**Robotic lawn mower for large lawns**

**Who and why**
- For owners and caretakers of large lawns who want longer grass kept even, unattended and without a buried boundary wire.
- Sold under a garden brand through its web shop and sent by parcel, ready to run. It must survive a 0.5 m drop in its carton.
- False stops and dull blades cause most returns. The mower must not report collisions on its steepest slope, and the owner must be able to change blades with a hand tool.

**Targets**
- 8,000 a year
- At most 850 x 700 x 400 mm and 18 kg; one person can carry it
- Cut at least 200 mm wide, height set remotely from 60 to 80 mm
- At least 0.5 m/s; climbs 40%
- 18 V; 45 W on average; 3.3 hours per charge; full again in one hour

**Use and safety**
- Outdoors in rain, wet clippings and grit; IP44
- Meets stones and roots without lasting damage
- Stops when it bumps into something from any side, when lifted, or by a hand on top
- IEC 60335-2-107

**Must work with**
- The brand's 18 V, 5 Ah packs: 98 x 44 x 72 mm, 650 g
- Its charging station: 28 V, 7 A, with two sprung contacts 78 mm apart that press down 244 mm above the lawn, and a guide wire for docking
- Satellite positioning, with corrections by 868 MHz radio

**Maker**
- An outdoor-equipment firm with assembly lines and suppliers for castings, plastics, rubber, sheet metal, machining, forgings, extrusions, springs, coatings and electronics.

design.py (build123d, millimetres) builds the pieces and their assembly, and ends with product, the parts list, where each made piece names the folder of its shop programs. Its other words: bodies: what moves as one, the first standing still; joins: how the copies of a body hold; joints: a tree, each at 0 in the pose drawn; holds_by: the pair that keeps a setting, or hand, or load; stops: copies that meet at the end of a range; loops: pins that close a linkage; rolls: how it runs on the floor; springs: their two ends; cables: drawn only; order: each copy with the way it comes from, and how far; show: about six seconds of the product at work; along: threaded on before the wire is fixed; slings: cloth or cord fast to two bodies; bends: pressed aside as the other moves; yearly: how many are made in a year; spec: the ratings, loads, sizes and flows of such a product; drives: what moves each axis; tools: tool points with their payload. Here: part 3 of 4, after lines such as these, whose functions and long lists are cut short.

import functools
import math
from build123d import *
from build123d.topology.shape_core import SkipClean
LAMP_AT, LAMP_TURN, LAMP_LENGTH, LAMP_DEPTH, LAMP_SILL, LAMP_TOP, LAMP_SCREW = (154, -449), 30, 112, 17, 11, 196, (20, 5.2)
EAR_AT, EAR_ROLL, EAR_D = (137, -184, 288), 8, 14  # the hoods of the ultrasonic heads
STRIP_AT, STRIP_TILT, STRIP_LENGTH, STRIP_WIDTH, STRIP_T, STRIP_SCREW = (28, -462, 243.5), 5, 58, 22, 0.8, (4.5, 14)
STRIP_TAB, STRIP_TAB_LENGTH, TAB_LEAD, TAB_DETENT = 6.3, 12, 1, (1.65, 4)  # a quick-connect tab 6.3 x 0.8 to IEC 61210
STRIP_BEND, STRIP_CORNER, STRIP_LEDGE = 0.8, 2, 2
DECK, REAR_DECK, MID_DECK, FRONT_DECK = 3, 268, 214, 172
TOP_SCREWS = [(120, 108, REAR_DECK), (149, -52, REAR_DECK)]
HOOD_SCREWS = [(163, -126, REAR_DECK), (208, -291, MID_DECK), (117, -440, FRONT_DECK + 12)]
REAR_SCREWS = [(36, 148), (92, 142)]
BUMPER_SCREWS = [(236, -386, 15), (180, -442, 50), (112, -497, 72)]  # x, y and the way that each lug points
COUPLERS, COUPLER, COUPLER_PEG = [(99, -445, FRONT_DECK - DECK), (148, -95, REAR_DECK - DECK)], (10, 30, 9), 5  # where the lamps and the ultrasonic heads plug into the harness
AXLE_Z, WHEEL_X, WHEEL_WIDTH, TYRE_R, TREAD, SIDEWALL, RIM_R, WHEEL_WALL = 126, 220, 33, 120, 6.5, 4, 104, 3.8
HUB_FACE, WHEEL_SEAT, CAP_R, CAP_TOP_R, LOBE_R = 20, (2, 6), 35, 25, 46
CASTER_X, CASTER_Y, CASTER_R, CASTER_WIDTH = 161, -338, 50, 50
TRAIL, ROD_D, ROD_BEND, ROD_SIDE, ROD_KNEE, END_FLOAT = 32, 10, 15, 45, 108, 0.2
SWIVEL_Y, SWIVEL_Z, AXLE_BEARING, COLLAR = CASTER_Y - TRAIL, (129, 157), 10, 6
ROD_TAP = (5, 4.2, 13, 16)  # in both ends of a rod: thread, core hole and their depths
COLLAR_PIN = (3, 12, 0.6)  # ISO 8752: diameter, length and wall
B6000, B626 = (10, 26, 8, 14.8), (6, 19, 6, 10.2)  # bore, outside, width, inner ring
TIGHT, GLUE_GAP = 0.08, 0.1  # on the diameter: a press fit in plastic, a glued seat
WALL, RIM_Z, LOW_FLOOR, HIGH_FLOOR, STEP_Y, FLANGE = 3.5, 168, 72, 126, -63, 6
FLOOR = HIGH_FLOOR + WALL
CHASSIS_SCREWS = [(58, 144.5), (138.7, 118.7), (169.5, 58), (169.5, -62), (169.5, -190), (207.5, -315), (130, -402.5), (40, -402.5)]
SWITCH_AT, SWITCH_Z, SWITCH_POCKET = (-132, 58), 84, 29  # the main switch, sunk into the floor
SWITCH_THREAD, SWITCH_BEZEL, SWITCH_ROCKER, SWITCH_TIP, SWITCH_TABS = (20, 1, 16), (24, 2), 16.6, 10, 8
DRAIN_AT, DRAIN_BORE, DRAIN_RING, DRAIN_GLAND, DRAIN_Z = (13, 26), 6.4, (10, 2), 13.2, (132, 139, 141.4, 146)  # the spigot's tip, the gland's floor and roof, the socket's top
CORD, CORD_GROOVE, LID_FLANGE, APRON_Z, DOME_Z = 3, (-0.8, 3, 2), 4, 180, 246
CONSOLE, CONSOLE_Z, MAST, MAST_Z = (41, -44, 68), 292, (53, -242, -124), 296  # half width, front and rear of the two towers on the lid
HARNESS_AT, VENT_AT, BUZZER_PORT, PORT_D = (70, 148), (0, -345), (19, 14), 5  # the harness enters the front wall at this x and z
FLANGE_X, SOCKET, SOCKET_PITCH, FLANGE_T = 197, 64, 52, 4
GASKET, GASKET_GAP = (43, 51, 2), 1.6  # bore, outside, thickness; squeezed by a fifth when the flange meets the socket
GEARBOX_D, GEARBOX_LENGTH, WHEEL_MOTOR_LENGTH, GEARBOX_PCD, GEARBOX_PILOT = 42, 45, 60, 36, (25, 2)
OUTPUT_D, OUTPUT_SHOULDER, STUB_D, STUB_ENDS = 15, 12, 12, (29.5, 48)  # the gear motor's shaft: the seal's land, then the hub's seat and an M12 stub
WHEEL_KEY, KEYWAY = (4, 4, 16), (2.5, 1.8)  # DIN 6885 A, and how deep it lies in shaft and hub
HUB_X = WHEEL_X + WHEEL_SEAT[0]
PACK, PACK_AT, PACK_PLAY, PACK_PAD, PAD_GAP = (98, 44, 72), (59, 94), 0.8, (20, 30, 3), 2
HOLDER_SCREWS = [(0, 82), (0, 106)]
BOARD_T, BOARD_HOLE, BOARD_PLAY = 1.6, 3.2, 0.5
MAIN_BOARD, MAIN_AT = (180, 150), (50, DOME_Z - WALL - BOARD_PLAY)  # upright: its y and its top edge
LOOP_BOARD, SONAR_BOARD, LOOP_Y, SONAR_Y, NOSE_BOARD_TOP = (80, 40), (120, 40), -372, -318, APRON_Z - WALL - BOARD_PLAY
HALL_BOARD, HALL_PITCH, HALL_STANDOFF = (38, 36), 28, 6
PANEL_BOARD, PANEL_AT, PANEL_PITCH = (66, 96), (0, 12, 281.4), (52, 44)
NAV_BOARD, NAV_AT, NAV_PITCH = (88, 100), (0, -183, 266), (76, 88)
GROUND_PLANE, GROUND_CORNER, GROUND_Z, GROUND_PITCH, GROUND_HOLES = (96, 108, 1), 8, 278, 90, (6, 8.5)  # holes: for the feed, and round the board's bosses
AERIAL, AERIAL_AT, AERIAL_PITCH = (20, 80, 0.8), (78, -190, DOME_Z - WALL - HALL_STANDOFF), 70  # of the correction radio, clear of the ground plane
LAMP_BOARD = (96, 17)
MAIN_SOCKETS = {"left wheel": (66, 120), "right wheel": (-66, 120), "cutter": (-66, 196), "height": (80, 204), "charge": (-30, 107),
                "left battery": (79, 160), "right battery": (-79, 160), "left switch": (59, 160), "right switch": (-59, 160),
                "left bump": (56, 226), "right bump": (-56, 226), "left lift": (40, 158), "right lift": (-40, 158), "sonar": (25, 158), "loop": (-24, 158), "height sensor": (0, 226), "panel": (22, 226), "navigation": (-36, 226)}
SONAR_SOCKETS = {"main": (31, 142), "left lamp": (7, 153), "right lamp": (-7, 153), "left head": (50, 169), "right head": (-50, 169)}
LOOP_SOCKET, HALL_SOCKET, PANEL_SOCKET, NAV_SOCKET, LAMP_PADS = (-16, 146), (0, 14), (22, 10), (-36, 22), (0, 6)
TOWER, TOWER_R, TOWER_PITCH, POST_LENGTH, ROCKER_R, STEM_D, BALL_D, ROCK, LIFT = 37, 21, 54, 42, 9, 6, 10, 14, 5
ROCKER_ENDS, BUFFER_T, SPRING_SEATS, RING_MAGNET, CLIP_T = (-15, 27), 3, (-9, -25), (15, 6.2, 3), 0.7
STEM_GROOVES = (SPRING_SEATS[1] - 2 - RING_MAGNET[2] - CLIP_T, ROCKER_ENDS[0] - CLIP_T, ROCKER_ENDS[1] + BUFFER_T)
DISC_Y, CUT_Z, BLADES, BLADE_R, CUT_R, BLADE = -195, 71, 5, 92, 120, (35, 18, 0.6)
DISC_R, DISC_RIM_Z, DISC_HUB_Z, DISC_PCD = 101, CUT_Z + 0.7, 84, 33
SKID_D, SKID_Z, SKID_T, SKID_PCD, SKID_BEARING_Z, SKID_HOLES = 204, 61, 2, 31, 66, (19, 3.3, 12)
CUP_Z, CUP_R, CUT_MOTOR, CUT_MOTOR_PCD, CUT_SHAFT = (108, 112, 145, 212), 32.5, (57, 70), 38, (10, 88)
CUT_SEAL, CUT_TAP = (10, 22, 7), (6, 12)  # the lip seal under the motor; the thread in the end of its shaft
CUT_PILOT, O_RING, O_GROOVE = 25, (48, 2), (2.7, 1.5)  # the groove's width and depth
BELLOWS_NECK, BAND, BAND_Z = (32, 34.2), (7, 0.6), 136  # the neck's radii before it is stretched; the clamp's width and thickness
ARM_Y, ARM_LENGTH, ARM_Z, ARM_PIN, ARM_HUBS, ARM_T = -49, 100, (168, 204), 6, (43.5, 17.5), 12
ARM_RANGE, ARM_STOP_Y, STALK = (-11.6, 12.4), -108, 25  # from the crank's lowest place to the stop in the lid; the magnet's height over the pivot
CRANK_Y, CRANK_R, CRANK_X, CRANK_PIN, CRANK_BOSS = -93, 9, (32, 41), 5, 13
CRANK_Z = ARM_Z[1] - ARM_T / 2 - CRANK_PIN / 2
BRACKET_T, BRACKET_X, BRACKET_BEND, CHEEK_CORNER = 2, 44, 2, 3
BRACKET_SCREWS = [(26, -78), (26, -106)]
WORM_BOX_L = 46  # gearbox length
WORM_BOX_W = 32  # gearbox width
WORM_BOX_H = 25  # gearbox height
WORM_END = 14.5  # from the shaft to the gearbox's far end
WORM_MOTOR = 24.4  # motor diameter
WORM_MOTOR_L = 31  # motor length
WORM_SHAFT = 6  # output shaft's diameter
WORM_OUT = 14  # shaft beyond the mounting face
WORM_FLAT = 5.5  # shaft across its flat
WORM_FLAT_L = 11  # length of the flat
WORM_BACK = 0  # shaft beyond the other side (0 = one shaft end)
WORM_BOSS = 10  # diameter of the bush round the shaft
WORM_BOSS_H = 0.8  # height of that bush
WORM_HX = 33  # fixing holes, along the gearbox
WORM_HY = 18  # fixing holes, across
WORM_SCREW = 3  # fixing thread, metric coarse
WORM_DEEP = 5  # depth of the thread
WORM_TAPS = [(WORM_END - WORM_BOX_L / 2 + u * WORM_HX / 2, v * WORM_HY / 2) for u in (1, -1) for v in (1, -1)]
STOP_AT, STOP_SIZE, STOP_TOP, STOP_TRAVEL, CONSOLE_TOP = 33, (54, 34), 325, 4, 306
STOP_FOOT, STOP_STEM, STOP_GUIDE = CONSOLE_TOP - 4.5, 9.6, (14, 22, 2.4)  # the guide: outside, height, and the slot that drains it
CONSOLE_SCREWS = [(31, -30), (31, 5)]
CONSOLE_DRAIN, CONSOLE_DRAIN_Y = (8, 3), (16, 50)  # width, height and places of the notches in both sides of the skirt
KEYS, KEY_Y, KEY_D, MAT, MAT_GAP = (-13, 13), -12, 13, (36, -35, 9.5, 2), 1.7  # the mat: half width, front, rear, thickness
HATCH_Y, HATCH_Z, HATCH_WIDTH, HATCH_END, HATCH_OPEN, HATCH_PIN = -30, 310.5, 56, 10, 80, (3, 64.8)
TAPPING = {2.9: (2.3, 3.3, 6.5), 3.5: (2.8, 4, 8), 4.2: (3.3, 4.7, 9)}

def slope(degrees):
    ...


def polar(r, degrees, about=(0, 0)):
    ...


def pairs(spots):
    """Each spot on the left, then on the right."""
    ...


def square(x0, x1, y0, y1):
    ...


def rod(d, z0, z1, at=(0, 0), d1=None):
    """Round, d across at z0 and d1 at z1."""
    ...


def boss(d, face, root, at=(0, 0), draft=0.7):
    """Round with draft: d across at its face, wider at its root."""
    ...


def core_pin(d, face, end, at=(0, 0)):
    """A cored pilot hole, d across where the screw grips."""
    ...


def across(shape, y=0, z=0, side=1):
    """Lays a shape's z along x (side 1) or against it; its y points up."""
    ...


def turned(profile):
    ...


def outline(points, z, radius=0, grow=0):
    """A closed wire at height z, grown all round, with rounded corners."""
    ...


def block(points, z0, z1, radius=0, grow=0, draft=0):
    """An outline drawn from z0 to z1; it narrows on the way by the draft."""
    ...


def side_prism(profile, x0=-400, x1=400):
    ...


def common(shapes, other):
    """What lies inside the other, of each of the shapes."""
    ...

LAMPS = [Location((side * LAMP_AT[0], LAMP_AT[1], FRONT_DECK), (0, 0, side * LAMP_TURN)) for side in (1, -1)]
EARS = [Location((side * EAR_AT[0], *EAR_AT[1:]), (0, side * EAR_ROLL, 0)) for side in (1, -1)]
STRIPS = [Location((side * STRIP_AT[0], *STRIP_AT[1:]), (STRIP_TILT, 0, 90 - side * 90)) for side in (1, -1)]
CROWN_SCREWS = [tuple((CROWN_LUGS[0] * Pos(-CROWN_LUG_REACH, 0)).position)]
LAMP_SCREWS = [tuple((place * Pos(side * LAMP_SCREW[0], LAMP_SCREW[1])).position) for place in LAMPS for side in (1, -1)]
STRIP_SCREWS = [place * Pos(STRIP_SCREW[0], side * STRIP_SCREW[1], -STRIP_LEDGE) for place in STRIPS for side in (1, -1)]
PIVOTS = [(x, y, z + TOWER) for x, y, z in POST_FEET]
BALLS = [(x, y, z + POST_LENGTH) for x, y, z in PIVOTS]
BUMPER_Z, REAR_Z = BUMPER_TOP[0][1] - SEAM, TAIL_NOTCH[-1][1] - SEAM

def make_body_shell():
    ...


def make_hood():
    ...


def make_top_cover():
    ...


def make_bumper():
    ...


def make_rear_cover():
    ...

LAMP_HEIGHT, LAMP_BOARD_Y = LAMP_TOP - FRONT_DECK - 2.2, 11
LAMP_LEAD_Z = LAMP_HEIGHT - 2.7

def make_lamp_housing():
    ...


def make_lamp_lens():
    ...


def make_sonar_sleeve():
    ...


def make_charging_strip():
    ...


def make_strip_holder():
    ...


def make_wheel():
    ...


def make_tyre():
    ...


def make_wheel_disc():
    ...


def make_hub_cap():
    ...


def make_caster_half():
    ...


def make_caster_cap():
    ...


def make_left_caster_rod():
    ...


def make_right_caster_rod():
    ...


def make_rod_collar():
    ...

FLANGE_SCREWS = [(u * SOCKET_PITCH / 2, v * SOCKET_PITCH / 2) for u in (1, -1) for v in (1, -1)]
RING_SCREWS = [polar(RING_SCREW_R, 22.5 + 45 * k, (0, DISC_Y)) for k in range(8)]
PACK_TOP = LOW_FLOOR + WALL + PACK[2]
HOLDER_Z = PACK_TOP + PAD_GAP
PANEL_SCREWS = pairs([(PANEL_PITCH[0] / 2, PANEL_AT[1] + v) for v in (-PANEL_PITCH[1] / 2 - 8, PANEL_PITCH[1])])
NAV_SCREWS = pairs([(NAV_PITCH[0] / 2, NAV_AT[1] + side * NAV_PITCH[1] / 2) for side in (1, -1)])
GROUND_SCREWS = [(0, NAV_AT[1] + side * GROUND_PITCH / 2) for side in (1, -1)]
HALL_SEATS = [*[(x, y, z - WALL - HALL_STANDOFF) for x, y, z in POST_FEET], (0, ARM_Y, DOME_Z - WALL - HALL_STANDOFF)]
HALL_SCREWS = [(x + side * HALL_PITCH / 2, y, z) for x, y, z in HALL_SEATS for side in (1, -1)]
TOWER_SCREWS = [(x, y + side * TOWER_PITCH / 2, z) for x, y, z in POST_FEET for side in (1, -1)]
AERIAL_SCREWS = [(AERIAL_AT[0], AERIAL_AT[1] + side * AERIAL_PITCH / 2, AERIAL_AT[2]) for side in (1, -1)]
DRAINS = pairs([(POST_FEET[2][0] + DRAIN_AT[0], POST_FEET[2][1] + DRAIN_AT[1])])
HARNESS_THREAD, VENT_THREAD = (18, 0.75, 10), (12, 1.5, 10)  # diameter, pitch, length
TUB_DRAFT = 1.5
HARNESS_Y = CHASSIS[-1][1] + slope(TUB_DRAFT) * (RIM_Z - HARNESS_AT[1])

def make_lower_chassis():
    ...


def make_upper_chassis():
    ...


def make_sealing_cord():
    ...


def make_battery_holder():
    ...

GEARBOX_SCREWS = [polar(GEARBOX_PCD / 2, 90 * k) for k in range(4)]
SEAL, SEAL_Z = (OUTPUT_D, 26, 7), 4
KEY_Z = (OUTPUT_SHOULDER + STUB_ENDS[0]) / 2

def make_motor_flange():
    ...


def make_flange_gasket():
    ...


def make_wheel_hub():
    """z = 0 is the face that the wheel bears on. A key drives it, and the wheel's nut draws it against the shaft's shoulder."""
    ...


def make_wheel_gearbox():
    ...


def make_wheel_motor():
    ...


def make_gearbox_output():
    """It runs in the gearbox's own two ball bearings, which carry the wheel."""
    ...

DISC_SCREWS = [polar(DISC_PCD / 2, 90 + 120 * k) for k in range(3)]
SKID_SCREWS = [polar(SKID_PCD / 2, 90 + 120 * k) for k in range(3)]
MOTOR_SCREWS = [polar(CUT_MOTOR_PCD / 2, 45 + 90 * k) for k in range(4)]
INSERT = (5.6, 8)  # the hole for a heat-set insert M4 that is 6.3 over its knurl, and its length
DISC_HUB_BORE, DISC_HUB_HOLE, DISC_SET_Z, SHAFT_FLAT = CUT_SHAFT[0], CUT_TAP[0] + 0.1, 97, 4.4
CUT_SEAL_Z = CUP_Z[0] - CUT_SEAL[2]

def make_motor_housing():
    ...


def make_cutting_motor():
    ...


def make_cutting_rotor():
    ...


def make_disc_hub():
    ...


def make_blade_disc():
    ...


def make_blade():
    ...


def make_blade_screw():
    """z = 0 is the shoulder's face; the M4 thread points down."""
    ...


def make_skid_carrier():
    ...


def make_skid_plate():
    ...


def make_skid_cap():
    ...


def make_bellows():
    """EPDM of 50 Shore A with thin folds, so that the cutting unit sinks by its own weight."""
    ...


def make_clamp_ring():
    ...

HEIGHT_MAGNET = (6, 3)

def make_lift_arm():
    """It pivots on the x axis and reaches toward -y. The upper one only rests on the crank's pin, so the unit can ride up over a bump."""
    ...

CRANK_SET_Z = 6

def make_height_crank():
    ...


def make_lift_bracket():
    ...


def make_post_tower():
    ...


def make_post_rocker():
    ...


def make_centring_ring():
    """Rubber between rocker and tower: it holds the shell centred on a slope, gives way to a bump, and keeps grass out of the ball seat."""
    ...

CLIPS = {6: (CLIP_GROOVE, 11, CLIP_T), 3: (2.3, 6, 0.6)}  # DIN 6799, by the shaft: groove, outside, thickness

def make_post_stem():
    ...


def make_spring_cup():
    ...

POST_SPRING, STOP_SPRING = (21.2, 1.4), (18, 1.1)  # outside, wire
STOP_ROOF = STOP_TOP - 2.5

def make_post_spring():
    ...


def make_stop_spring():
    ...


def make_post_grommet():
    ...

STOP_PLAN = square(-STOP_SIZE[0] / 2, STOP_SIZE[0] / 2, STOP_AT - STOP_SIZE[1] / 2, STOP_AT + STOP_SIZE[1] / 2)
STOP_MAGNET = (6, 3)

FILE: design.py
def console_drains():
    """They let out the rain that runs in round the stop button, and the buzzer's sound."""
    half, (width, height) = CONSOLE[0], CONSOLE_DRAIN
    return [block(square(-half, half, y - width / 2, y + width / 2), CONSOLE_Z, CONSOLE_Z + height, draft=10) for y in CONSOLE_DRAIN_Y]


def make_console():
    half, front, rear = CONSOLE
    plan, roof = square(2 - half, half - 2, front + 2, rear - 2), CONSOLE_TOP - 2.5
    with BuildPart() as console:
        add(block(plan, CONSOLE_Z, CONSOLE_TOP, 7, draft=2))
        add(block(STOP_PLAN, CONSOLE_TOP, CONSOLE_TOP + 3, 5, 2.6, 2))
        add([block(square(side * (HATCH_WIDTH / 2 + 0.3), side * (HATCH_WIDTH / 2 + 4.3), HATCH_Y - 4.5, HATCH_Y + 4.5), CONSOLE_TOP, HATCH_Z + 3.5, 1, draft=0.7) for side in (1, -1)])
        add(block(plan, CONSOLE_Z, roof, 7, -2.4, 2), mode=Mode.SUBTRACT)
        add(console_drains(), mode=Mode.SUBTRACT)
        # the bosses press the keypad's mat round each hole in the lid
        add([boss(TAPPING[2.9][2], CONSOLE_Z + MAT_GAP, roof + 1, p) for p in pairs(CONSOLE_SCREWS)] + [boss(KEY_D + 4.5, CONSOLE_Z + MAT_GAP, roof + 1, (x, KEY_Y)) for x in KEYS])
        add([core_pin(TAPPING[2.9][0], CONSOLE_Z + MAT_GAP, roof, p) for p in pairs(CONSOLE_SCREWS)] + [boss(KEY_D + 0.8, CONSOLE_TOP, CONSOLE_Z, (x, KEY_Y)) for x in KEYS], mode=Mode.SUBTRACT)
        add(block(STOP_PLAN, CONSOLE_TOP + 3, roof, 5, 0.3, -0.6), mode=Mode.SUBTRACT)
        add(across(rod(HATCH_PIN[0] + 0.1, -40, 40), HATCH_Y, HATCH_Z), mode=Mode.SUBTRACT)
    return console.part


def make_stop_button():
    foot, knee, stem = STOP_FOOT, STOP_TOP - 8, CONSOLE_Z + STOP_TRAVEL
    crown = lambda depth: Solid.make_loft([outline(STOP_PLAN, foot, 5, -depth), outline(STOP_PLAN, knee - depth / 4, 5, -0.2 - depth), outline(STOP_PLAN, STOP_TOP - depth, 5, -3.4 - depth * 0.4)], ruled=True)
    with BuildPart() as button:
        add([crown(0), block(STOP_PLAN, foot, foot + 2, 5, 2)])
        add(crown(2.5), mode=Mode.SUBTRACT)
        add(boss(STOP_STEM, stem, STOP_ROOF + 1, (0, STOP_AT)))
        add([rod(STOP_MAGNET[0] + GLUE_GAP, stem, stem + STOP_MAGNET[1], (0, STOP_AT)), boss(4.2, STOP_ROOF, stem, (0, STOP_AT))], mode=Mode.SUBTRACT)
        add(boss(STOP_SPRING[0] - 2.4, STOP_ROOF - 2.5, STOP_ROOF, (0, STOP_AT)).cut(rod(13, STOP_ROOF - 3, STOP_ROOF, (0, STOP_AT))))  # centres the spring
    return button.part


def make_keypad():
    press, (half, front, rear, thick) = PANEL_AT[2] + BOARD_T + 5.3, MAT
    with BuildPart() as keypad:  # start and park keys under the hatch
        add(block(square(-half, half, front, rear), CONSOLE_Z, CONSOLE_Z + thick, 4))
        add([rod(2.9, CONSOLE_Z, CONSOLE_Z + thick, p) for p in pairs(CONSOLE_SCREWS)], mode=Mode.SUBTRACT)
        add([rod(KEY_D, CONSOLE_Z + 1, CONSOLE_TOP + 1, (x, KEY_Y), KEY_D - 0.6) for x in KEYS])
        add([rod(KEY_D + 0.4, CONSOLE_Z, CONSOLE_Z + 1.1, (x, KEY_Y)) for x in KEYS] + [rod(KEY_D - 3.6, CONSOLE_Z, CONSOLE_TOP - 2, (x, KEY_Y), KEY_D - 4.2) for x in KEYS], mode=Mode.SUBTRACT)
        add([boss(4, press, CONSOLE_TOP - 1, (x, KEY_Y)) for x in KEYS])
    return keypad.part


def make_hatch():
    half, low, top = HATCH_WIDTH / 2, CONSOLE_TOP, HATCH_Z + 3
    heel = (HATCH_Z - low) / math.sin(math.radians(HATCH_OPEN))
    with BuildPart() as hatch:
        add(block(square(-half, half, HATCH_Y + 1, HATCH_END), HATCH_Z, top, 2, draft=8))
        add(block(square(-half, half, HATCH_Y + 6, HATCH_END), HATCH_Z, low, 2, draft=1))
        add(block(square(-half, half, HATCH_Y + 6, HATCH_END), low, HATCH_Z + 0.8, 3, -2, 1), mode=Mode.SUBTRACT)
        add(across(rod(6, -half, half), HATCH_Y, HATCH_Z))
        add(block(square(2 - half, half - 2, HATCH_Y - heel, HATCH_Y), HATCH_Z, HATCH_Z + 2.2))  # stops it when open
        add(across(rod(HATCH_PIN[0] + 0.2, -40, 40), HATCH_Y, HATCH_Z), mode=Mode.SUBTRACT)
    return hatch.part


# ================================================================ boards
def circuit_board(size, holes=()):
    with BuildPart() as board:
        with BuildSketch():
            Rectangle(*size)
            if holes:
                with Locations(*holes):
                    Circle(BOARD_HOLE / 2, mode=Mode.SUBTRACT)
        extrude(amount=BOARD_T)
    return board.part


HALL_HOLES = pairs([(HALL_PITCH / 2, 0)])
PANEL_HOLES = [(x, y - PANEL_AT[1]) for x, y in PANEL_SCREWS]
NAV_HOLES = [(x, y - NAV_AT[1]) for x, y in NAV_SCREWS]


def make_main_board():
    return circuit_board(MAIN_BOARD)

def make_loop_board():
    return circuit_board(LOOP_BOARD)


def make_sonar_board():
    return circuit_board(SONAR_BOARD)


def make_hall_board():
    return circuit_board(HALL_BOARD, HALL_HOLES)


def make_panel_board():
    return circuit_board(PANEL_BOARD, PANEL_HOLES)


def make_navigation_board():
    return circuit_board(NAV_BOARD, NAV_HOLES)


def ground_holes():
    feed, clear = GROUND_HOLES
    return [(0, 0, feed), *[(*p, clear) for p in NAV_HOLES], *[(x, y - NAV_AT[1], TAPPING[2.9][1]) for x, y in GROUND_SCREWS]]


def make_ground_plane():
    with BuildPart() as plane:
        with BuildSketch():
            RectangleRounded(*GROUND_PLANE[:2], GROUND_CORNER)
            for x, y, d in ground_holes():
                with Locations((x, y)):
                    Circle(d / 2, mode=Mode.SUBTRACT)
        extrude(amount=GROUND_PLANE[2])
    return plane.part


def make_lamp_board():
    return circuit_board(LAMP_BOARD)


# ================================================================ bought parts
def make_ring(bore, outside, width):
    with BuildPart() as ring:
        Cylinder(outside / 2, width, align=(Align.CENTER, Align.CENTER, Align.MIN))
        if bore:
            Hole(bore / 2)
    return ring.part


def ball_track(size, play=0):
    _, outside, width, inner = size
    r, crest = inner / 2 + play, inner / 2 + (outside - inner) / 6 + play
    return [(r, 0.3 * width - play), (crest, 0.3 * width - play), (crest, 0.7 * width + play), (r, 0.7 * width + play)]


def make_inner_ring(size):
    bore, _, width, inner = size
    with BuildPart() as ring:
        add(turned([(bore / 2, 0), (inner / 2, 0), *ball_track(size), (inner / 2, width), (bore / 2, width)]))
    return ring.part


def make_outer_ring(size):
    _, outside, width, inner = size
    land = outside / 2 - (outside - inner) / 5
    with BuildPart() as ring:
        add(turned([(inner / 2 + 0.05, 0.3), (land, 0.3), (land, 0), (outside / 2, 0), (outside / 2, width), (land, width), (land, width - 0.3), (inner / 2 + 0.05, width - 0.3), *ball_track(size, 0.05)[::-1]]))
    return ring.part


def make_tapping_screw(d, length):
    head = 1.9 * d
    with BuildPart() as screw:
        add(turned([(0, -length), (0.1 * d, -length), (d / 2, 0.8 * d - length), (d / 2, 0), (head / 2, 0), (head / 2, 0.48 * d), (0.33 * head, 0.83 * d), (0, 0.83 * d)]))
        with BuildSketch(Plane.XY.offset(0.83 * d)):
            Rectangle(d, 0.22 * d)
            Rectangle(0.22 * d, d)
        extrude(amount=-0.45 * d, mode=Mode.SUBTRACT)
    return screw.part


def socket_screw(head, d, length, key, top):
    with BuildPart() as screw:
        add(turned([(0, -length), (0.38 * d, -length), (d / 2, 0.12 * d - length), *head, (0, top)]))
        with BuildSketch(Plane.XY.offset(top)):
            RegularPolygon(key / 2, 6, major_radius=False)
        extrude(amount=-0.4 * d, mode=Mode.SUBTRACT)
    return screw.part


def make_cap_screw(d, length):  # ISO 4762, M3
    return socket_screw([(d / 2, 0), (2.75, 0), (2.75, 2.7), (2.5, d)], d, length, 2.5, d)


def make_button_screw(d, length):  # ISO 7380
    head, key = {3: (5.7, 2), 4: (7.6, 2.5), 5: (9.5, 3), 6: (10.5, 4)}[d]
    return socket_screw([(d / 2, 0), (head / 2, 0), (head / 2, 0.08 * d), (0.45 * head, 0.22 * d), (0.24 * head, 0.55 * d)], d, length, key, 0.55 * d)


def make_countersunk_screw(d, length):  # ISO 10642
    return socket_screw([(d / 2, -0.62 * d), (1.12 * d, 0)], d, length, 2.5, 0)


def make_set_screw(d, length):  # ISO 4026
    return socket_screw([(d / 2, 0)], d, length, d / 2, 0)


def make_wheel_key():
    width, height, length = WHEEL_KEY
    with BuildPart() as key:
        with BuildSketch():
            SlotOverall(length, width)
        extrude(amount=height)
        chamfer(key.edges().filter_by(Axis.Z, reverse=True), 0.2)
    return key.part


def make_spring_pin():
    d, length, wall = COLLAR_PIN
    with BuildPart() as pin:
        Cylinder(d / 2, length)
        chamfer(pin.edges().filter_by(GeomType.CIRCLE), wall, wall / 2)
        Hole(d / 2 - wall)
        with Locations((d / 2, 0)):
            Box(d, 0.36, length, mode=Mode.SUBTRACT)
    return pin.part


def make_nut(flats, d, height):
    with BuildPart() as nut:
        with BuildSketch():
            RegularPolygon(flats / 2, 6, major_radius=False)
            Circle(d / 2, mode=Mode.SUBTRACT)
        extrude(amount=height)
    return nut.part


def make_lock_nut():  # ISO 7040, M12
    with BuildPart() as nut:
        add([make_nut(18, STUB_D, 10.8), rod(16.9, 10.8, 14.4, d1=14.4)])
        Hole(STUB_D / 2)
    return nut.part


def make_e_clip(shaft):
    groove, outside, t = CLIPS[shaft]
    mouth = [(0, 0.42 * groove), (0.4 * groove, 0.42 * groove), (1.4 * groove, 0.64 * groove)]
    with BuildPart() as clip:
        with BuildSketch():
            Circle(outside / 2)
            Circle(groove / 2, mode=Mode.SUBTRACT)
            Polygon(*[(x, -y) for x, y in mouth], *mouth[::-1], align=None, mode=Mode.SUBTRACT)
        extrude(amount=t)
    return clip.part


def make_pivot_pin(d, grip):
    """A headed pin with a groove for an E-clip; z = 0 is under its head."""
    r, head, (groove, _, t) = d / 2, d / 3, CLIPS[d]
    neck, end = -grip - t - 0.05, -grip - t - 0.35 * d
    with BuildPart() as pin:
        add(turned([(0, head), (1.5 * r, head), (r + head, 0.75 * head), (r + head, 0), (r, 0), (r, -grip), (groove / 2, -grip), (groove / 2, neck), (r, neck), (r, end + 0.1 * d), (0.8 * r, end), (0, end)]))
    return pin.part


def make_insert():
    with BuildPart() as insert:
        add(rod(INSERT[0] + TIGHT, 0, -INSERT[1]))
        Hole(2)
    return insert.part


def make_o_ring(size):
    with BuildPart() as ring:
        Torus(sum(size) / 2, size[1] / 2)
    return ring.part


def make_band_clamp():
    (width, t), r = BAND, BELLOWS_NECK[1] - 0.2
    with BuildPart() as band:
        add(make_ring(2 * r, 2 * (r + t), width))
        add(common([make_ring(2 * r + t, 2 * (r + 2 * t), width)], block(square(0, 2 * r, -12, 12), 0, width)))  # its hooked ends overlap
    return band.part


def make_pack_pad():
    with BuildPart() as pad:
        Box(*PACK_PAD, align=(Align.CENTER, Align.CENTER, Align.MAX))
    return pad.part


def make_shaft_seal(size):
    bore, outside, width = size
    with BuildPart() as seal:
        add(turned([(outside / 2, 0), (outside / 2, width), (bore / 2 + 0.8, width), (bore / 2, 2.5), (bore / 2 + 0.8, 1), (bore / 2 + 2, 1), (bore / 2 + 2, width - 1.5), (outside / 2 - 1.5, width - 1.5), (outside / 2 - 1.5, 0)]))
    return seal.part


def make_battery_pack():
    with BuildPart() as pack:  # ten cells of 18 x 65 in a sleeve
        add(block(square(-PACK[0] / 2, PACK[0] / 2, -PACK[1] / 2, PACK[1] / 2), 0, PACK[2], 8))
    return pack.part


def make_patch_antenna():
    with BuildPart() as antenna:
        add([block(square(-20, 20, -20, 20), 0, 6, 4), block(square(-15, 15, -15, 15), 6, 10, 3)])
    return antenna.part


def make_radio_aerial():
    with BuildPart() as aerial:
        with BuildSketch():
            RectangleRounded(*AERIAL[:2], 3)
            with Locations((0, AERIAL_PITCH / 2), (0, -AERIAL_PITCH / 2)):
                Circle(BOARD_HOLE / 2, mode=Mode.SUBTRACT)
        extrude(amount=-AERIAL[2])
    return aerial.part


def make_switch_body():
    """z = 0 is the panel's front."""
    (d, _, depth), (bezel, lip) = SWITCH_THREAD, SWITCH_BEZEL
    with BuildPart() as body:
        add(turned([(0, -depth), (d / 2, -depth), (d / 2, 0), (bezel / 2, 0), (bezel / 2, lip / 2), (bezel / 2 - 1, lip), (0, lip)]))
        Sphere(SWITCH_ROCKER / 2 + 0.2, mode=Mode.SUBTRACT)
        with Locations((0, 0, -depth)):
            with GridLocations(8, 4, 2, 2):
                Box(4.8, 0.8, SWITCH_TABS, align=(Align.CENTER, Align.CENTER, Align.MAX))
    return body.part


def make_switch_rocker():
    """Drawn switched on."""
    r, face, tip = SWITCH_ROCKER / 2, SWITCH_BEZEL[1] - 0.2, 2 * SWITCH_TIP
    with BuildPart() as rocker:
        Sphere(r)
        add(side_prism([(-r, face), (0, face), (r, face + r * slope(tip)), (r, -r / 2), (-r, -r / 2)], -r, r), mode=Mode.INTERSECT)
    return rocker.part


def make_lead_coupler():
    """z = 0 bears on the deck."""
    (width, length, height), r = COUPLER, COUPLER_PEG / 2
    with BuildPart() as coupler:
        add([block(square(-width / 2, width / 2, -length / 2, 2), 0, -height, 2), block(square(1 - width / 2, width / 2 - 1, 0, length / 2), -1, 1 - height, 2)])
        add(turned([(0, 0), (r, 0), (r, DECK), (r + 0.5, DECK), (r - 0.8, DECK + 3), (0, DECK + 3)]))
        add(block(square(-0.7, 0.7, -COUPLER_PEG, COUPLER_PEG), 0, DECK + 3), mode=Mode.SUBTRACT)
    return coupler.part


def make_slot_grommet():
    """In a lamp's cable notch."""
    top, low = LAMP_HEIGHT + 0.3, LAMP_HEIGHT - 5
    with BuildPart() as grommet:
        add([block(square(-2.7, 2.7, LAMP_DEPTH - 2.2, LAMP_DEPTH), low, top), *[block(square(-4, 4, y, y + 1), low - 1, top) for y in (LAMP_DEPTH - 3.1, LAMP_DEPTH)]])
        with BuildSketch(Plane.XZ):
            with Locations((0, LAMP_LEAD_Z)):
                Circle(1.1)
        extrude(amount=-LAMP_DEPTH - 2, mode=Mode.SUBTRACT)
    return grommet.part


SOCKET_COLLAR, COUPLING, PLUG = (22, 2.5), (16, 0.75, 8), (19, 45)  # the harness connector: diameters and lengths, and the coupling's pitch


def make_harness_socket():
    (d, _, length), (collar, rise) = HARNESS_THREAD, SOCKET_COLLAR
    with BuildPart() as socket:
        add([rod(d, -length, 0), rod(collar, 0, rise), rod(COUPLING[0], rise, rise + COUPLING[2])])
    return socket.part


def make_harness_plug():
    (d, length), (thread, _, depth) = PLUG, COUPLING
    with BuildPart() as plug:
        add(turned([(0, depth), (thread / 2, depth), (thread / 2, 0.5), (d / 2, 0.5), (d / 2, 14), (d / 2 - 1, 15), (d / 2 - 1, length - 14), (6, length), (0, length)]))
    return plug.part


def make_buzzer_vent():
    r = PORT_D / 2 + 0.15
    with BuildPart() as vent:
        add(turned([(1.5, 1), (4, 1), (4, 0), (r, 0), (r, -WALL), (r + 0.4, -WALL), (r - 0.4, -WALL - 1.2), (1.5, -WALL - 1.2)]))
    return vent.part


def make_vent_plug():
    d, _, length = VENT_THREAD
    with BuildPart() as plug:
        add(turned([(0, 4), (7.5, 4), (8.5, 3), (8.5, 0), (d / 2, 0), (d / 2, -length), (3.5, -length), (3.5, 2), (0, 2)]))
    return plug.part


def make_worm_gearbox():
    mid = WORM_END - WORM_BOX_L / 2
    with BuildPart() as gearbox:
        with Locations((mid, 0, -WORM_BOX_H / 2)):
            Box(WORM_BOX_L, WORM_BOX_W, WORM_BOX_H)
        fillet(gearbox.edges().filter_by(Axis.Z), 3)
        with BuildSketch(Plane.XY.offset(-2)):
            with Locations((mid, 0)):
                RectangleRounded(WORM_BOX_L, WORM_BOX_W, 3)
                RectangleRounded(WORM_BOX_L - 0.8, WORM_BOX_W - 0.8, 2.6, mode=Mode.SUBTRACT)
        extrude(amount=-0.4, mode=Mode.SUBTRACT)  # the joint under the cover plate
        with Locations((0, 0, WORM_BOSS_H / 2)):
            Cylinder(WORM_BOSS / 2, WORM_BOSS_H)
        with Locations((0, 0, -WORM_BOX_H / 2)):
            Cylinder(WORM_SHAFT / 2 + 0.05, 2 * WORM_BOX_H, mode=Mode.SUBTRACT)
        with Locations(*[(mid + x * WORM_HX / 2, y * WORM_HY / 2, -WORM_DEEP / 2) for x in (-1, 1) for y in (-1, 1)]):
            Cylinder(WORM_SCREW / 2, WORM_DEEP, mode=Mode.SUBTRACT)
    return gearbox.part


def make_worm_motor():
    back = WORM_END - WORM_BOX_L - WORM_MOTOR_L
    with BuildPart() as motor:
        with Locations(Location((back + WORM_MOTOR_L / 2, 0, -WORM_BOX_H / 2), (0, 90, 0))):
            Cylinder(WORM_MOTOR / 2, WORM_MOTOR_L)
        fillet(motor.faces().sort_by(Axis.X)[0].edges(), 1.5)
        with Locations(Location((back - 1.2, 0, -WORM_BOX_H / 2), (0, 90, 0))):
            Cylinder(WORM_MOTOR * 0.2, 2.4)  # the rear bearing
    return motor.part


def make_worm_tags():
    back = WORM_END - WORM_BOX_L - WORM_MOTOR_L
    with BuildPart() as tags:
        with Locations((back - 4, WORM_MOTOR * 0.33, -WORM_BOX_H / 2), (back - 4, -WORM_MOTOR * 0.33, -WORM_BOX_H / 2)):
            Box(8, 0.5, 2.8)
            Cylinder(0.6, 3, rotation=(90, 0, 0), mode=Mode.SUBTRACT)
    return tags.part


def make_worm_shaft():
    with BuildPart() as shaft:
        with Locations((0, 0, (WORM_OUT - WORM_BOX_H - WORM_BACK) / 2)):
            Cylinder(WORM_SHAFT / 2, WORM_OUT + WORM_BOX_H + WORM_BACK)
        chamfer(shaft.edges().filter_by(GeomType.CIRCLE), 0.4)
        with Locations((WORM_FLAT, 0, WORM_OUT - WORM_FLAT_L / 2)):
            Box(WORM_SHAFT, WORM_SHAFT, WORM_FLAT_L, mode=Mode.SUBTRACT)
        if WORM_BACK:
            with Locations((WORM_FLAT, 0, WORM_FLAT_L / 2 - WORM_BOX_H - WORM_BACK)):
                Box(WORM_SHAFT, WORM_SHAFT, WORM_FLAT_L, mode=Mode.SUBTRACT)
    return shaft.part


# ================================================================ where the pieces stand
SIDES, FLIP = (1, -1), Rot(180, 0, 0)


def outward(side, x, y=0, z=AXLE_Z):
    """A place on the left (1) or on the right (-1) whose z points outward and whose y points up."""
    return Location(Plane((side * x, y, z), x_dir=(0, side, 0), z_dir=(side, 0, 0)))


def upright(size, y, top, facing=-1):
    """The place of a board whose parts face the nose (-1) or the tail (1)."""
    return Location(Plane((0, y - facing * BOARD_T / 2, top - size[1] / 2), x_dir=(-facing, 0, 0), z_dir=(0, facing, 0)))


WHEELS, DRIVES, HUBS = ([outward(side, x) for side in SIDES] for x in (WHEEL_X, FLANGE_X, HUB_X))
SWIVELS = [Pos(side * CASTER_X, SWIVEL_Y) for side in SIDES]
CASTERS = [outward(side, CASTER_X, CASTER_Y, CASTER_R) for side in SIDES]
CASTER_BEARINGS = [place * Pos(0, 0, z) for place in CASTERS for z in (-AXLE_BEARING - B6000[2], AXLE_BEARING)]
SWIVEL_BEARINGS = [place * Pos(0, 0, z) for place in SWIVELS for z in SWIVEL_Z]
CUTTER, WORM = Pos(0, DISC_Y), Location(Plane((BRACKET_X + BRACKET_T, CRANK_Y, CRANK_Z), x_dir=(0, 1, 0), z_dir=(-1, 0, 0)))
BLADE_PLACES = [CUTTER * Rot(0, 0, 90 + 360 / BLADES * k) * Pos(BLADE_R, 0) for k in range(BLADES)]
POSTS = [Pos(*pivot) for pivot in PIVOTS]
LONG_GRIP, SHORT_GRIP = 2 * (BRACKET_X + BRACKET_T) + 0.2, 2 * ARM_HUBS[1] + 9.6
LONG_PINS, SHORT_PINS = ([outward(side, grip / 2, y, z) for z in ARM_Z] for side, grip, y in ((1, LONG_GRIP, ARM_Y), (-1, SHORT_GRIP, ARM_Y - ARM_LENGTH)))
CRANK = outward(1, CRANK_X[0], CRANK_Y, CRANK_Z)
COLLARS = [place * Pos(0, 0, -COLLAR) for place in SWIVEL_BEARINGS[::2] + CASTER_BEARINGS[::2]]
MAIN_PLACE, LOOP_PLACE, SONAR_PLACE = upright(MAIN_BOARD, *MAIN_AT), upright(LOOP_BOARD, LOOP_Y, NOSE_BOARD_TOP, 1), upright(SONAR_BOARD, SONAR_Y, NOSE_BOARD_TOP)
HALL_PLACES = [Pos(*p) * Rot(0, 0, turn) * FLIP for p, turn in zip(HALL_SEATS, (0, 0, 0, 0, 180))]
LAMP_BOARDS = [place * upright(LAMP_BOARD, LAMP_BOARD_Y - BOARD_T / 2, LAMP_HEIGHT - 0.2) for place in LAMPS]
HATCH_PLACE = outward(1, HATCH_PIN[1] / 2, HATCH_Y, HATCH_Z)
ROD_ENDS = [place * Pos(0, 0, B6000[2] + END_FLOAT) for place in SWIVEL_BEARINGS[1::2] + CASTER_BEARINGS[1::2]]
PAD_PLACES = [Pos(x, PACK_AT[1], HOLDER_Z) for x, in pairs([(PACK_AT[0] + side * 33,) for side in SIDES])]
WASHER, ROD_WASHER, SPACER, HEAD_LENGTH = (13, 24, 2.5), (5.3, 15, 1.2), (ROD_D + 0.2, 13, 2 * AXLE_BEARING), 10.5
HARNESS = Location(Plane((HARNESS_AT[0], HARNESS_Y, HARNESS_AT[1]), x_dir=(1, 0, 0), z_dir=(0, -1, -slope(TUB_DRAFT))))
SWITCH = Pos(*SWITCH_AT, SWITCH_Z) * FLIP

if __name__ == "__main__":
    screw_9, fine_13, screw_13, screw_16 = make_tapping_screw(2.9, 9.5), make_tapping_screw(2.9, 13), make_tapping_screw(4.2, 13), make_tapping_screw(4.2, 16)
    inner_6000, outer_6000, e_clip = make_inner_ring(B6000), make_outer_ring(B6000), make_e_clip(STEM_D)
    lamp_housing, lamp_lens, lamp_board, sleeve, head = make_lamp_housing(), make_lamp_lens(), make_lamp_board(), make_sonar_sleeve(), make_ring(0, EAR_D, HEAD_LENGTH)
    strip, strip_holder, grommet, slot_grommet = make_charging_strip(), make_strip_holder(), make_post_grommet(), make_slot_grommet()
    wheel, tyre, wheel_disc, hub_cap, hub, nut, washer = make_wheel(), make_tyre(), make_wheel_disc(), make_hub_cap(), make_wheel_hub(), make_lock_nut(), make_ring(*WASHER)
    flange, gasket, seal, gearbox, wheel_motor, output = make_motor_flange(), make_flange_gasket(), make_shaft_seal(SEAL), make_wheel_gearbox(), make_wheel_motor(), make_gearbox_output()
    gearbox_screw, key, spring_pin, coupler, drain_ring = make_cap_screw(3, 10), make_wheel_key(), make_spring_pin(), make_lead_coupler(), make_o_ring(DRAIN_RING)
    caster_half, caster_cap, collar, spacer = make_caster_half(), make_caster_cap(), make_rod_collar(), make_ring(*SPACER)
    rod_washer, rod_screw = make_ring(*ROD_WASHER), make_button_screw(ROD_TAP[0], 12)
    blade, blade_screw, insert, disc_screw, motor_screw = make_blade(), make_blade_screw(), make_insert(), make_countersunk_screw(4, 10), make_button_screw(4, 10)
    arm, long_pin, short_pin, worm_screw = make_lift_arm(), make_pivot_pin(ARM_PIN, LONG_GRIP), make_pivot_pin(ARM_PIN, SHORT_GRIP), make_button_screw(3, 6)
    tower, rocker, stem, cup, post_spring = make_post_tower(), make_post_rocker(), make_post_stem(), make_spring_cup(), make_post_spring()
    centring_ring, buffer, ring_magnet = make_centring_ring(), make_ring(STEM_D + 0.2, 11, BUFFER_T), make_ring(RING_MAGNET[1], RING_MAGNET[0], RING_MAGNET[2])
    pack, pad, hall_board = make_battery_pack(), make_pack_pad(), make_hall_board()
    assembly = Compound(children=[
        Location() * make_lower_chassis(),  # Lower chassis-1
        Location() * make_upper_chassis(),  # Upper chassis-1
        Location() * make_sealing_cord(),  # Sealing cord-1
        *[Pos(x, y, RIM_Z + LID_FLANGE) * screw_16 for x, y in pairs(CHASSIS_SCREWS)],  # Chassis screw
        *[Pos(*p, sum(DRAIN_Z[1:3]) / 2) * drain_ring for p in DRAINS],  # Drain O-ring
        SWITCH * make_switch_body(),  # Main switch-1
        SWITCH * make_switch_rocker(),  # Main switch rocker-1
        Pos(*SWITCH_AT, SWITCH_Z + WALL) * make_nut(24, SWITCH_THREAD[0], 4),  # Switch nut-1
        HARNESS * make_harness_socket(),  # Harness socket-1
        HARNESS * Pos(0, 0, -WALL) * FLIP * make_nut(22, HARNESS_THREAD[0], 3),  # Socket nut-1
        HARNESS * Pos(0, 0, SOCKET_COLLAR[1]) * make_harness_plug(),  # Harness plug-1
        Pos(*BUZZER_PORT, CONSOLE_Z) * make_buzzer_vent(),  # Buzzer vent-1
        Pos(*VENT_AT, APRON_Z) * make_vent_plug(),  # Vent plug-1
        Pos(*VENT_AT, APRON_Z - WALL) * FLIP * make_nut(15, VENT_THREAD[0], 5),  # Vent nut-1
        Location() * make_body_shell(),  # Body shell-1
        Location() * make_hood(),  # Hood-1
        Location() * make_top_cover(),  # Top cover-1
        Location() * make_bumper(),  # Bumper-1
        Location() * make_rear_cover(),  # Rear cover-1
        *[Pos(x, y, z - DECK) * FLIP * screw_16 for x, y, z in pairs(TOP_SCREWS + HOOD_SCREWS + CROWN_SCREWS)],  # Cover screw
        *[Pos(x, y, BUMPER_Z - 4) * FLIP * screw_13 for x, y, _ in pairs(BUMPER_SCREWS)],  # Bumper screw
        *[Pos(x, y, REAR_Z - DECK) * FLIP * screw_16 for x, y in pairs(REAR_SCREWS)],  # Rear cover screw
        *[place * lamp_housing for place in LAMPS],  # Lamp housing
        *[place * lamp_lens for place in LAMPS],  # Lamp lens
        *[place * lamp_board for place in LAMP_BOARDS],  # Lamp board
        *[place * slot_grommet for place in LAMPS],  # Lamp grommet
        *[Pos(x, y, z - DECK) * FLIP * screw_9 for x, y, z in LAMP_SCREWS],  # Lamp screw
        *[place * sleeve for place in EARS],  # Sonar sleeve
        *[place * Pos(0, 0.5, 0) * Rot(-90, 0, 0) * head for place in EARS],  # Ultrasonic head
        *[place * strip for place in STRIPS],  # Charging strip
        *[place * strip_holder for place in STRIPS],  # Strip holder
        *[place * FLIP * screw_9 for place in STRIP_SCREWS],  # Strip screw
        *[Pos(*p) * coupler for p in pairs(COUPLERS)],  # Lead coupler
        *[Pos(*ball) * grommet for ball in BALLS],  # Post grommet
        *[place * wheel for place in WHEELS],  # Wheel
        *[place * tyre for place in WHEELS],  # Tyre
        *[place * wheel_disc for place in WHEELS],  # Wheel disc
        *[place * hub_cap for place in WHEELS],  # Hub cap
        *[place * Pos(0, 0, WHEEL_SEAT[1]) * washer for place in WHEELS],  # Wheel washer
        *[place * Pos(0, 0, WHEEL_SEAT[1] + WASHER[2]) * nut for place in WHEELS],  # Wheel nut
        *[place * hub for place in HUBS],  # Wheel hub
        *[place * Pos(STUB_D / 2 - KEYWAY[0], 0, KEY_Z) * Rot(0, 90, 0) * key for place in DRIVES],  # Wheel key
        *[place * flange for place in DRIVES],  # Motor flange
        *[place * Pos(0, 0, -GASKET[2]) * gasket for place in DRIVES],  # Flange gasket
        *[place * Pos(0, 0, SEAL_Z) * seal for place in DRIVES],  # Shaft seal
        *[place * gearbox for place in DRIVES],  # Wheel gearbox
        *[place * wheel_motor for place in DRIVES],  # Wheel motor
        *[place * output for place in DRIVES],  # Gearbox output
        *[place * Pos(*p, FLANGE_T) * gearbox_screw for place in DRIVES for p in GEARBOX_SCREWS],  # Gearbox screw
        *[place * Pos(*p, FLANGE_T) * screw_16 for place in DRIVES for p in FLANGE_SCREWS],  # Flange screw
        SWIVELS[0] * make_left_caster_rod(),  # Left caster rod-1
        SWIVELS[1] * make_right_caster_rod(),  # Right caster rod-1
        *[place * collar for place in COLLARS],  # Rod collar
        *[place * Pos(0, 0, COLLAR / 2) * Rot(0, 90, 0) * spring_pin for place in COLLARS],  # Collar pin
        *[place * rod_washer for place in ROD_ENDS],  # Rod washer
        *[place * Pos(0, 0, ROD_WASHER[2]) * rod_screw for place in ROD_ENDS],  # Rod screw
        *[place * Pos(0, 0, B6000[2]) * spacer for place in SWIVEL_BEARINGS[::2] + CASTER_BEARINGS[::2]],  # Bearing spacer
        *[place * inner_6000 for place in SWIVEL_BEARINGS],  # Swivel bearing inner
        *[place * outer_6000 for place in SWIVEL_BEARINGS],  # Swivel bearing outer
        *[place * inner_6000 for place in CASTER_BEARINGS],  # Caster bearing inner
        *[place * outer_6000 for place in CASTER_BEARINGS],  # Caster bearing outer
        *[place * turn * caster_half for place in CASTERS for turn in (FLIP, Location())],  # Caster half
        *[place * caster_cap for place in CASTERS],  # Caster cap
        CUTTER * make_motor_housing(),  # Motor housing-1
        CUTTER * Pos(0, 0, CUP_Z[1] - O_GROOVE[1] + O_RING[1] / 2) * make_o_ring(O_RING),  # Motor O-ring-1
        CUTTER * Pos(0, 0, CUT_SEAL_Z) * make_shaft_seal(CUT_SEAL),  # Cutter seal-1
        CUTTER * make_cutting_motor(),  # Cutting motor-1
        CUTTER * make_cutting_rotor(),  # Cutting rotor-1
        *[CUTTER * Pos(*p, CUP_Z[0]) * FLIP * motor_screw for p in MOTOR_SCREWS],  # Motor screw
        CUTTER * make_disc_hub(),  # Disc hub-1
        CUTTER * Pos(SHAFT_FLAT + 5, 0, DISC_SET_Z) * Rot(0, 90, 0) * make_set_screw(3, 5),  # Disc set screw-1
        CUTTER * make_blade_disc(),  # Blade disc-1
        *[CUTTER * Pos(*p, DISC_HUB_Z) * FLIP * disc_screw for p in DISC_SCREWS],  # Disc screw
        *[place * Pos(0, 0, DISC_RIM_Z) * FLIP * insert for place in BLADE_PLACES],  # Blade insert
        *[place * Pos(0, 0, CUT_Z - BLADE[2] / 2) * blade for place in BLADE_PLACES],  # Blade
        *[place * Pos(0, 0, DISC_RIM_Z) * FLIP * blade_screw for place in BLADE_PLACES],  # Blade screw
        CUTTER * Pos(0, 0, SKID_BEARING_Z) * make_inner_ring(B626),  # Skid bearing inner-1
        CUTTER * Pos(0, 0, SKID_BEARING_Z) * make_outer_ring(B626),  # Skid bearing outer-1
        CUTTER * Pos(0, 0, SKID_BEARING_Z) * FLIP * make_button_screw(CUT_TAP[0], 30),  # Centre screw-1
        CUTTER * make_skid_carrier(),  # Skid carrier-1
        CUTTER * Pos(0, 0, SKID_Z) * make_skid_plate(),  # Skid plate-1
        CUTTER * make_skid_cap(),  # Skid cap-1
        *[CUTTER * Pos(*p, SKID_Z - 2) * FLIP * fine_13 for p in SKID_SCREWS],  # Skid screw
        CUTTER * make_bellows(),  # Bellows-1
        CUTTER * Pos(0, 0, BAND_Z) * make_band_clamp(),  # Bellows clamp-1
        CUTTER * make_clamp_ring(),  # Clamp ring-1
        *[Pos(*p, FLOOR + 4) * screw_13 for p in RING_SCREWS],  # Ring screw
        Location() * make_lift_bracket(),  # Lift bracket-1
        *[Pos(*p, FLOOR + BRACKET_T) * screw_13 for p in pairs(BRACKET_SCREWS)],  # Bracket screw
        *[Pos(0, ARM_Y, z) * arm for z in ARM_Z],  # Lift arm
        *[place * long_pin for place in LONG_PINS],  # Long pivot pin
        *[place * short_pin for place in SHORT_PINS],  # Short pivot pin
        *[place * Pos(0, 0, -grip - CLIP_T) * Rot(0, 0, -90) * e_clip for places, grip in ((LONG_PINS, LONG_GRIP), (SHORT_PINS, SHORT_GRIP)) for place in places],  # Pivot clip
        Pos(0, ARM_Y, ARM_Z[1] + STALK - HEIGHT_MAGNET[1]) * make_ring(0, *HEIGHT_MAGNET),  # Height magnet-1
        CRANK * make_height_crank(),  # Height crank-1
        CRANK * Pos(WORM_FLAT - WORM_SHAFT / 2 + 5, 0, CRANK_SET_Z) * Rot(0, 90, 0) * make_set_screw(3, 5),  # Crank set screw-1
        WORM * make_worm_gearbox(),  # Height gearbox-1
        WORM * make_worm_motor(),  # Height motor-1
        WORM * make_worm_tags(),  # Height motor tags-1
        WORM * make_worm_shaft(),  # Height shaft-1
        *[WORM * Pos(*p, BRACKET_T) * worm_screw for p in WORM_TAPS],  # Height motor screw
        *[place * tower for place in POSTS],  # Post tower
        *[place * rocker for place in POSTS],  # Post rocker
        *[place * centring_ring for place in POSTS],  # Centring ring
        *[place * stem for place in POSTS],  # Post stem
        *[place * cup for place in POSTS],  # Spring cup
        *[place * Pos(0, 0, SPRING_SEATS[1]) * post_spring for place in POSTS],  # Post spring
        *[place * Pos(0, 0, ROCKER_ENDS[1]) * buffer for place in POSTS],  # Post buffer
        *[place * Pos(0, 0, STEM_GROOVES[0] + CLIP_T) * ring_magnet for place in POSTS],  # Post magnet
        *[place * Pos(0, 0, STEM_GROOVES[2]) * e_clip for place in POSTS],  # Top clip
        *[place * Pos(0, 0, STEM_GROOVES[1]) * e_clip for place in POSTS[:2]],  # Middle clip
        *[place * Pos(0, 0, STEM_GROOVES[0]) * e_clip for place in POSTS],  # Foot clip
        *[Pos(x, y, z + 3) * screw_13 for x, y, z in TOWER_SCREWS],  # Tower screw
        Location() * make_console(),  # Console-1
        Location() * make_stop_button(),  # Stop button-1

        Pos(0, STOP_AT, CONSOLE_Z) * make_stop_spring(),  # Stop spring-1
        Pos(0, STOP_AT, CONSOLE_Z + STOP_TRAVEL) * make_ring(0, *STOP_MAGNET),  # Stop magnet-1
        Location() * make_keypad(),  # Keypad-1
        Location() * make_hatch(),  # Hatch-1
        HATCH_PLACE * make_pivot_pin(*HATCH_PIN),  # Hatch pin-1
        HATCH_PLACE * Pos(0, 0, -HATCH_PIN[1] - CLIPS[HATCH_PIN[0]][2]) * Rot(0, 0, -90) * make_e_clip(HATCH_PIN[0]),  # Hatch clip-1
        *[Pos(*p, CONSOLE_Z - WALL) * FLIP * fine_13 for p in pairs(CONSOLE_SCREWS)],  # Console screw
        *[Pos(*p, LOW_FLOOR + WALL) * pack for p in pairs([PACK_AT])],  # Battery pack
        Pos(0, PACK_AT[1], HOLDER_Z) * make_battery_holder(),  # Battery holder-1
        *[place * pad for place in PAD_PLACES],  # Battery pad
        *[Pos(*p, HOLDER_Z + 3) * screw_13 for p in HOLDER_SCREWS],  # Holder screw
        MAIN_PLACE * make_main_board(),  # Main board-1
        LOOP_PLACE * make_loop_board(),  # Loop board-1
        SONAR_PLACE * make_sonar_board(),  # Sonar board-1
        *[place * hall_board for place in HALL_PLACES],  # Hall board
        *[Pos(x, y, z - BOARD_T) * FLIP * screw_9 for x, y, z in HALL_SCREWS],  # Hall board screw
        Pos(*PANEL_AT) * make_panel_board(),  # Panel board-1
        *[Pos(*p, PANEL_AT[2]) * FLIP * screw_9 for p in PANEL_SCREWS],  # Panel board screw
        Pos(*NAV_AT) * make_navigation_board(),  # Navigation board-1
        Pos(0, NAV_AT[1], GROUND_Z) * make_ground_plane(),  # Ground plane-1
        Pos(0, NAV_AT[1], GROUND_Z + GROUND_PLANE[2]) * make_patch_antenna(),  # Patch antenna-1
        *[Pos(*p, GROUND_Z) * FLIP * screw_9 for p in GROUND_SCREWS],  # Ground plane screw
        *[Pos(*p, NAV_AT[2]) * FLIP * screw_9 for p in NAV_SCREWS],  # Navigation board screw
        Pos(*AERIAL_AT) * make_radio_aerial(),  # Radio aerial-1
        *[Pos(x, y, z - AERIAL[2]) * FLIP * screw_9 for x, y, z in AERIAL_SCREWS],  # Aerial screw
    ])


# ================================================================ the product
UP, DOWN, LEFT, RIGHT, BACK, AHEAD = [0, 0, 1], [0, 0, -1], [1, 0, 0], [-1, 0, 0], [0, 1, 0], [0, -1, 0]
HANDS = [(1, "left", LEFT, RIGHT), (2, "right", RIGHT, LEFT)]  # number, name, outward, inward
GREY, ORANGE, BLACK = "#55575a plastic", "#f65a14 plastic", "#1c1c1d plastic"


def made(name, material, finish=None, **more):
    return {name: {"folder": name.lower().replace(" ", "_"), "material": material, **({"finish": finish} if finish else {}), **more}}


def bought(what, *names, **more):
    return {name: {"bought": what, **more} for name in names}


def bearing(number, size, grams, *places):
    what = f"sealed ball bearing {number}, {size[0]} x {size[1]} x {size[2]}"
    return {f"{place} bearing {ring}": {"bought": what, "material": "steel", "grams": round(grams * share, 1)} for place in places for ring, share in (("inner", 0.3), ("outer", 0.7))}


def thread(d, pitch, start, end, male=False):
    return {"male": male, "d": d, "pitch": pitch, "from": list(start), "to": list(end)}


def copies(name, count, group=1):
    """The names of a run of copies: the first run of so many, or a later one."""
    return [f"{name}-{k}" for k in range((group - 1) * count + 1, group * count + 1)]


def each(number, *names):
    return [f"{name}-{number}" for name in names]


def put(names, way=None, travel=40, **more):
    return {"put": [names] if isinstance(names, str) else names, **({"from": [round(v, 4) for v in way], "travel": travel} if way else {}), **more}


def built(group, steps, way, travel):
    """Built aside, then put in as one."""
    return [{"group": group, "steps": steps}, put("@" + group, way, travel)]


def hinge(name, on, moves, at, axis, **more):
    return {"name": name, "type": "hinge", "on": on, "moves": moves, "at": list(at), "axis": axis, **more}


def way_of(place, way):
    return list((place * Pos(*way)).position - place.position)


def cable(d, finish, *way):
    """A cable by its corners, which are rounded; a body's name stands before the corners that it carries."""
    stops = []
    for item in way:
        if isinstance(item, str):
            body = item
        else:
            stops.append((body, Vector(item)))
    runs = [(b - a).normalized() for (_, a), (_, b) in zip(stops, stops[1:])]
    through = [(*stops[0], runs[0])]
    for (body, corner), before, after in zip(stops[1:], runs, runs[1:]):
        cut = 3.3 * d * slope(before.get_angle(after) / 2)
        through += [(body, corner - before * cut, before), (body, corner + after * cut, after)]
    return {"d": d, "finish": finish, "through": [[body, [round(v, 2) for v in at], [round(v, 3) for v in run]] for body, at, run in [*through, (*stops[-1], runs[-1])]]}


def plug(name, lead_out, sockets=MAIN_SOCKETS, y=MAIN_AT[0], shift=0):
    """The last two corners of a cable that ends in a socket of an upright board."""
    x, z = sockets[name]
    return (x + shift, y - lead_out, z), (x + shift, y - BOARD_T / 2, z)


def hall_socket(k, drop):
    at = (HALL_PLACES[k] * Pos(*HALL_SOCKET, BOARD_T)).position
    return at, at - Vector(0, 0, drop)


def local(place, *points):
    return [(place * Pos(*p)).position for p in points]


def harness_pole(side, degrees, *levels):
    """Points outside and inside one of the harness connector's poles."""
    x, y = polar(3.5, degrees)
    return local(HARNESS, *[(side * x, y, z) for z in levels])


def coupler_end(side, k, way, *reaches):
    """Points in line with the front (-1) or the rear end (1) of a lead coupler."""
    (x, y, z), (_, length, height) = COUPLERS[k], COUPLER
    return [(side * x, y + way * (length / 2 + reach), z - height / 2) for reach in reaches]


def service_loop(x, z, low):
    """Slack that lets the lid be lifted far enough to reach the plugs."""
    return [(x, -26, z), (x, -26, low), (x, 8, low), (x, 8, MAIN_SOCKETS["panel"][1])]


def side_cables(k, hand):
    s, lead = SIDES[k], ("red plastic", "black plastic")[k]
    tab, inside, outside = -STRIP_BEND - STRIP_T / 2, -HARNESS_THREAD[2], SOCKET_COLLAR[1] + PLUG[1]
    pole, trunk, head = (SWITCH_AT[0] + 4 * s, SWITCH_AT[1]), 76 + 2 * s, SONAR_SOCKETS[f"{hand} head"]
    return [
        cable(6, "black rubber", "chassis", (s * (FLANGE_X - GEARBOX_LENGTH - WHEEL_MOTOR_LENGTH), 0, AXLE_Z), *plug(f"{hand} wheel", MAIN_AT[0])),
        cable(4.6, "black rubber", "chassis", (s * PACK_AT[0], PACK_AT[1], PACK_TOP), (s * PACK_AT[0], PACK_AT[1], 166), (s * 112, 74, 166), (s * 112, 24, 166), *plug(f"{hand} battery", 26)),
        cable(4.6, "black rubber", "chassis", (*pole, SWITCH_Z + SWITCH_THREAD[2] + SWITCH_TABS), (*pole, 170), (pole[0] + 6, 4 - 3 * s, 170), (MAIN_SOCKETS[f"{hand} switch"][0], 4 - 3 * s, 170), *plug(f"{hand} switch", 22)),
        # the posts' leads hang in loops, so that they are plugged in with the lid lifted
        cable(2.4, "grey plastic", "chassis", *hall_socket(k, 13), (s * 112, 34, 184), (s * 103, 32, 156), (s * 96, -30, 156), (s * 76, -30, 156), (s * 62, -12, 222), *plug(f"{hand} bump", 22)),
        cable(2.4, "grey plastic", "chassis", *hall_socket(k + 2, 11), (s * 140, -270, 138), (s * 140, -50, 138), (s * 130, -44, 96), (s * 60, -44, 96), (s * 50, -44, 158), *plug(f"{hand} lift", 66)),
        # from the boards to the socket in the front wall
        cable(2.4, lead, "chassis", *plug("charge", 60, shift=s * 2.1)[::-1], (trunk, -30, 153), (trunk, -345, 153), *harness_pole(s, 60, inside - 16, inside)),
        cable(2.2, "black plastic", "chassis", *plug(f"{hand} lamp", 30 - 3 * s, SONAR_SOCKETS, SONAR_Y)[::-1], *harness_pole(s, 0, inside - 33, inside)),
        cable(2.2, "black plastic", "chassis", *plug(f"{hand} head", 22, SONAR_SOCKETS, SONAR_Y)[::-1], (head[0] - s * 20, -352, 141 + s * 2), *harness_pole(s, -60, inside - 22, inside)),
        # the shell's harness, from its plug; the loops follow the shell's float
        cable(2.4, lead, "chassis", *harness_pole(s, 60, outside, outside + 16), "shell", *local(STRIPS[k], (tab, 0, -90), (tab, 0, -STRIP_BEND - STRIP_TAB_LENGTH))),
        cable(2.2, "black plastic", "chassis", *harness_pole(s, 0, outside, outside + 36), "shell", *coupler_end(s, 0, -1, 16, 0)),
        cable(2.2, "black plastic", "chassis", *harness_pole(s, -60, outside, outside + 26),
              "shell", (s * 112, -466, 142), (s * 112, -415, 142), (s * 112, -415, 186), (s * 112, -284, 204), (s * 128, -200, 226), *coupler_end(s, 1, -1, 14, 0)),
        # each lamp and each head has a short lead of its own
        cable(2.2, "black plastic", "shell", *coupler_end(s, 0, 1, 0, 13), (s * 100, -417, 191), *local(LAMPS[k], (0, 34, LAMP_LEAD_Z)), *local(LAMP_BOARDS[k], (*LAMP_PADS, 0))),
        cable(2.2, "black plastic", "shell", *coupler_end(s, 1, 1, 0, 14), (s * 128, -66, 252), *local(EARS[k], (0, 27, -40), (0, 27, 0), (0, HEAD_LENGTH + 0.5, 0))),
    ]
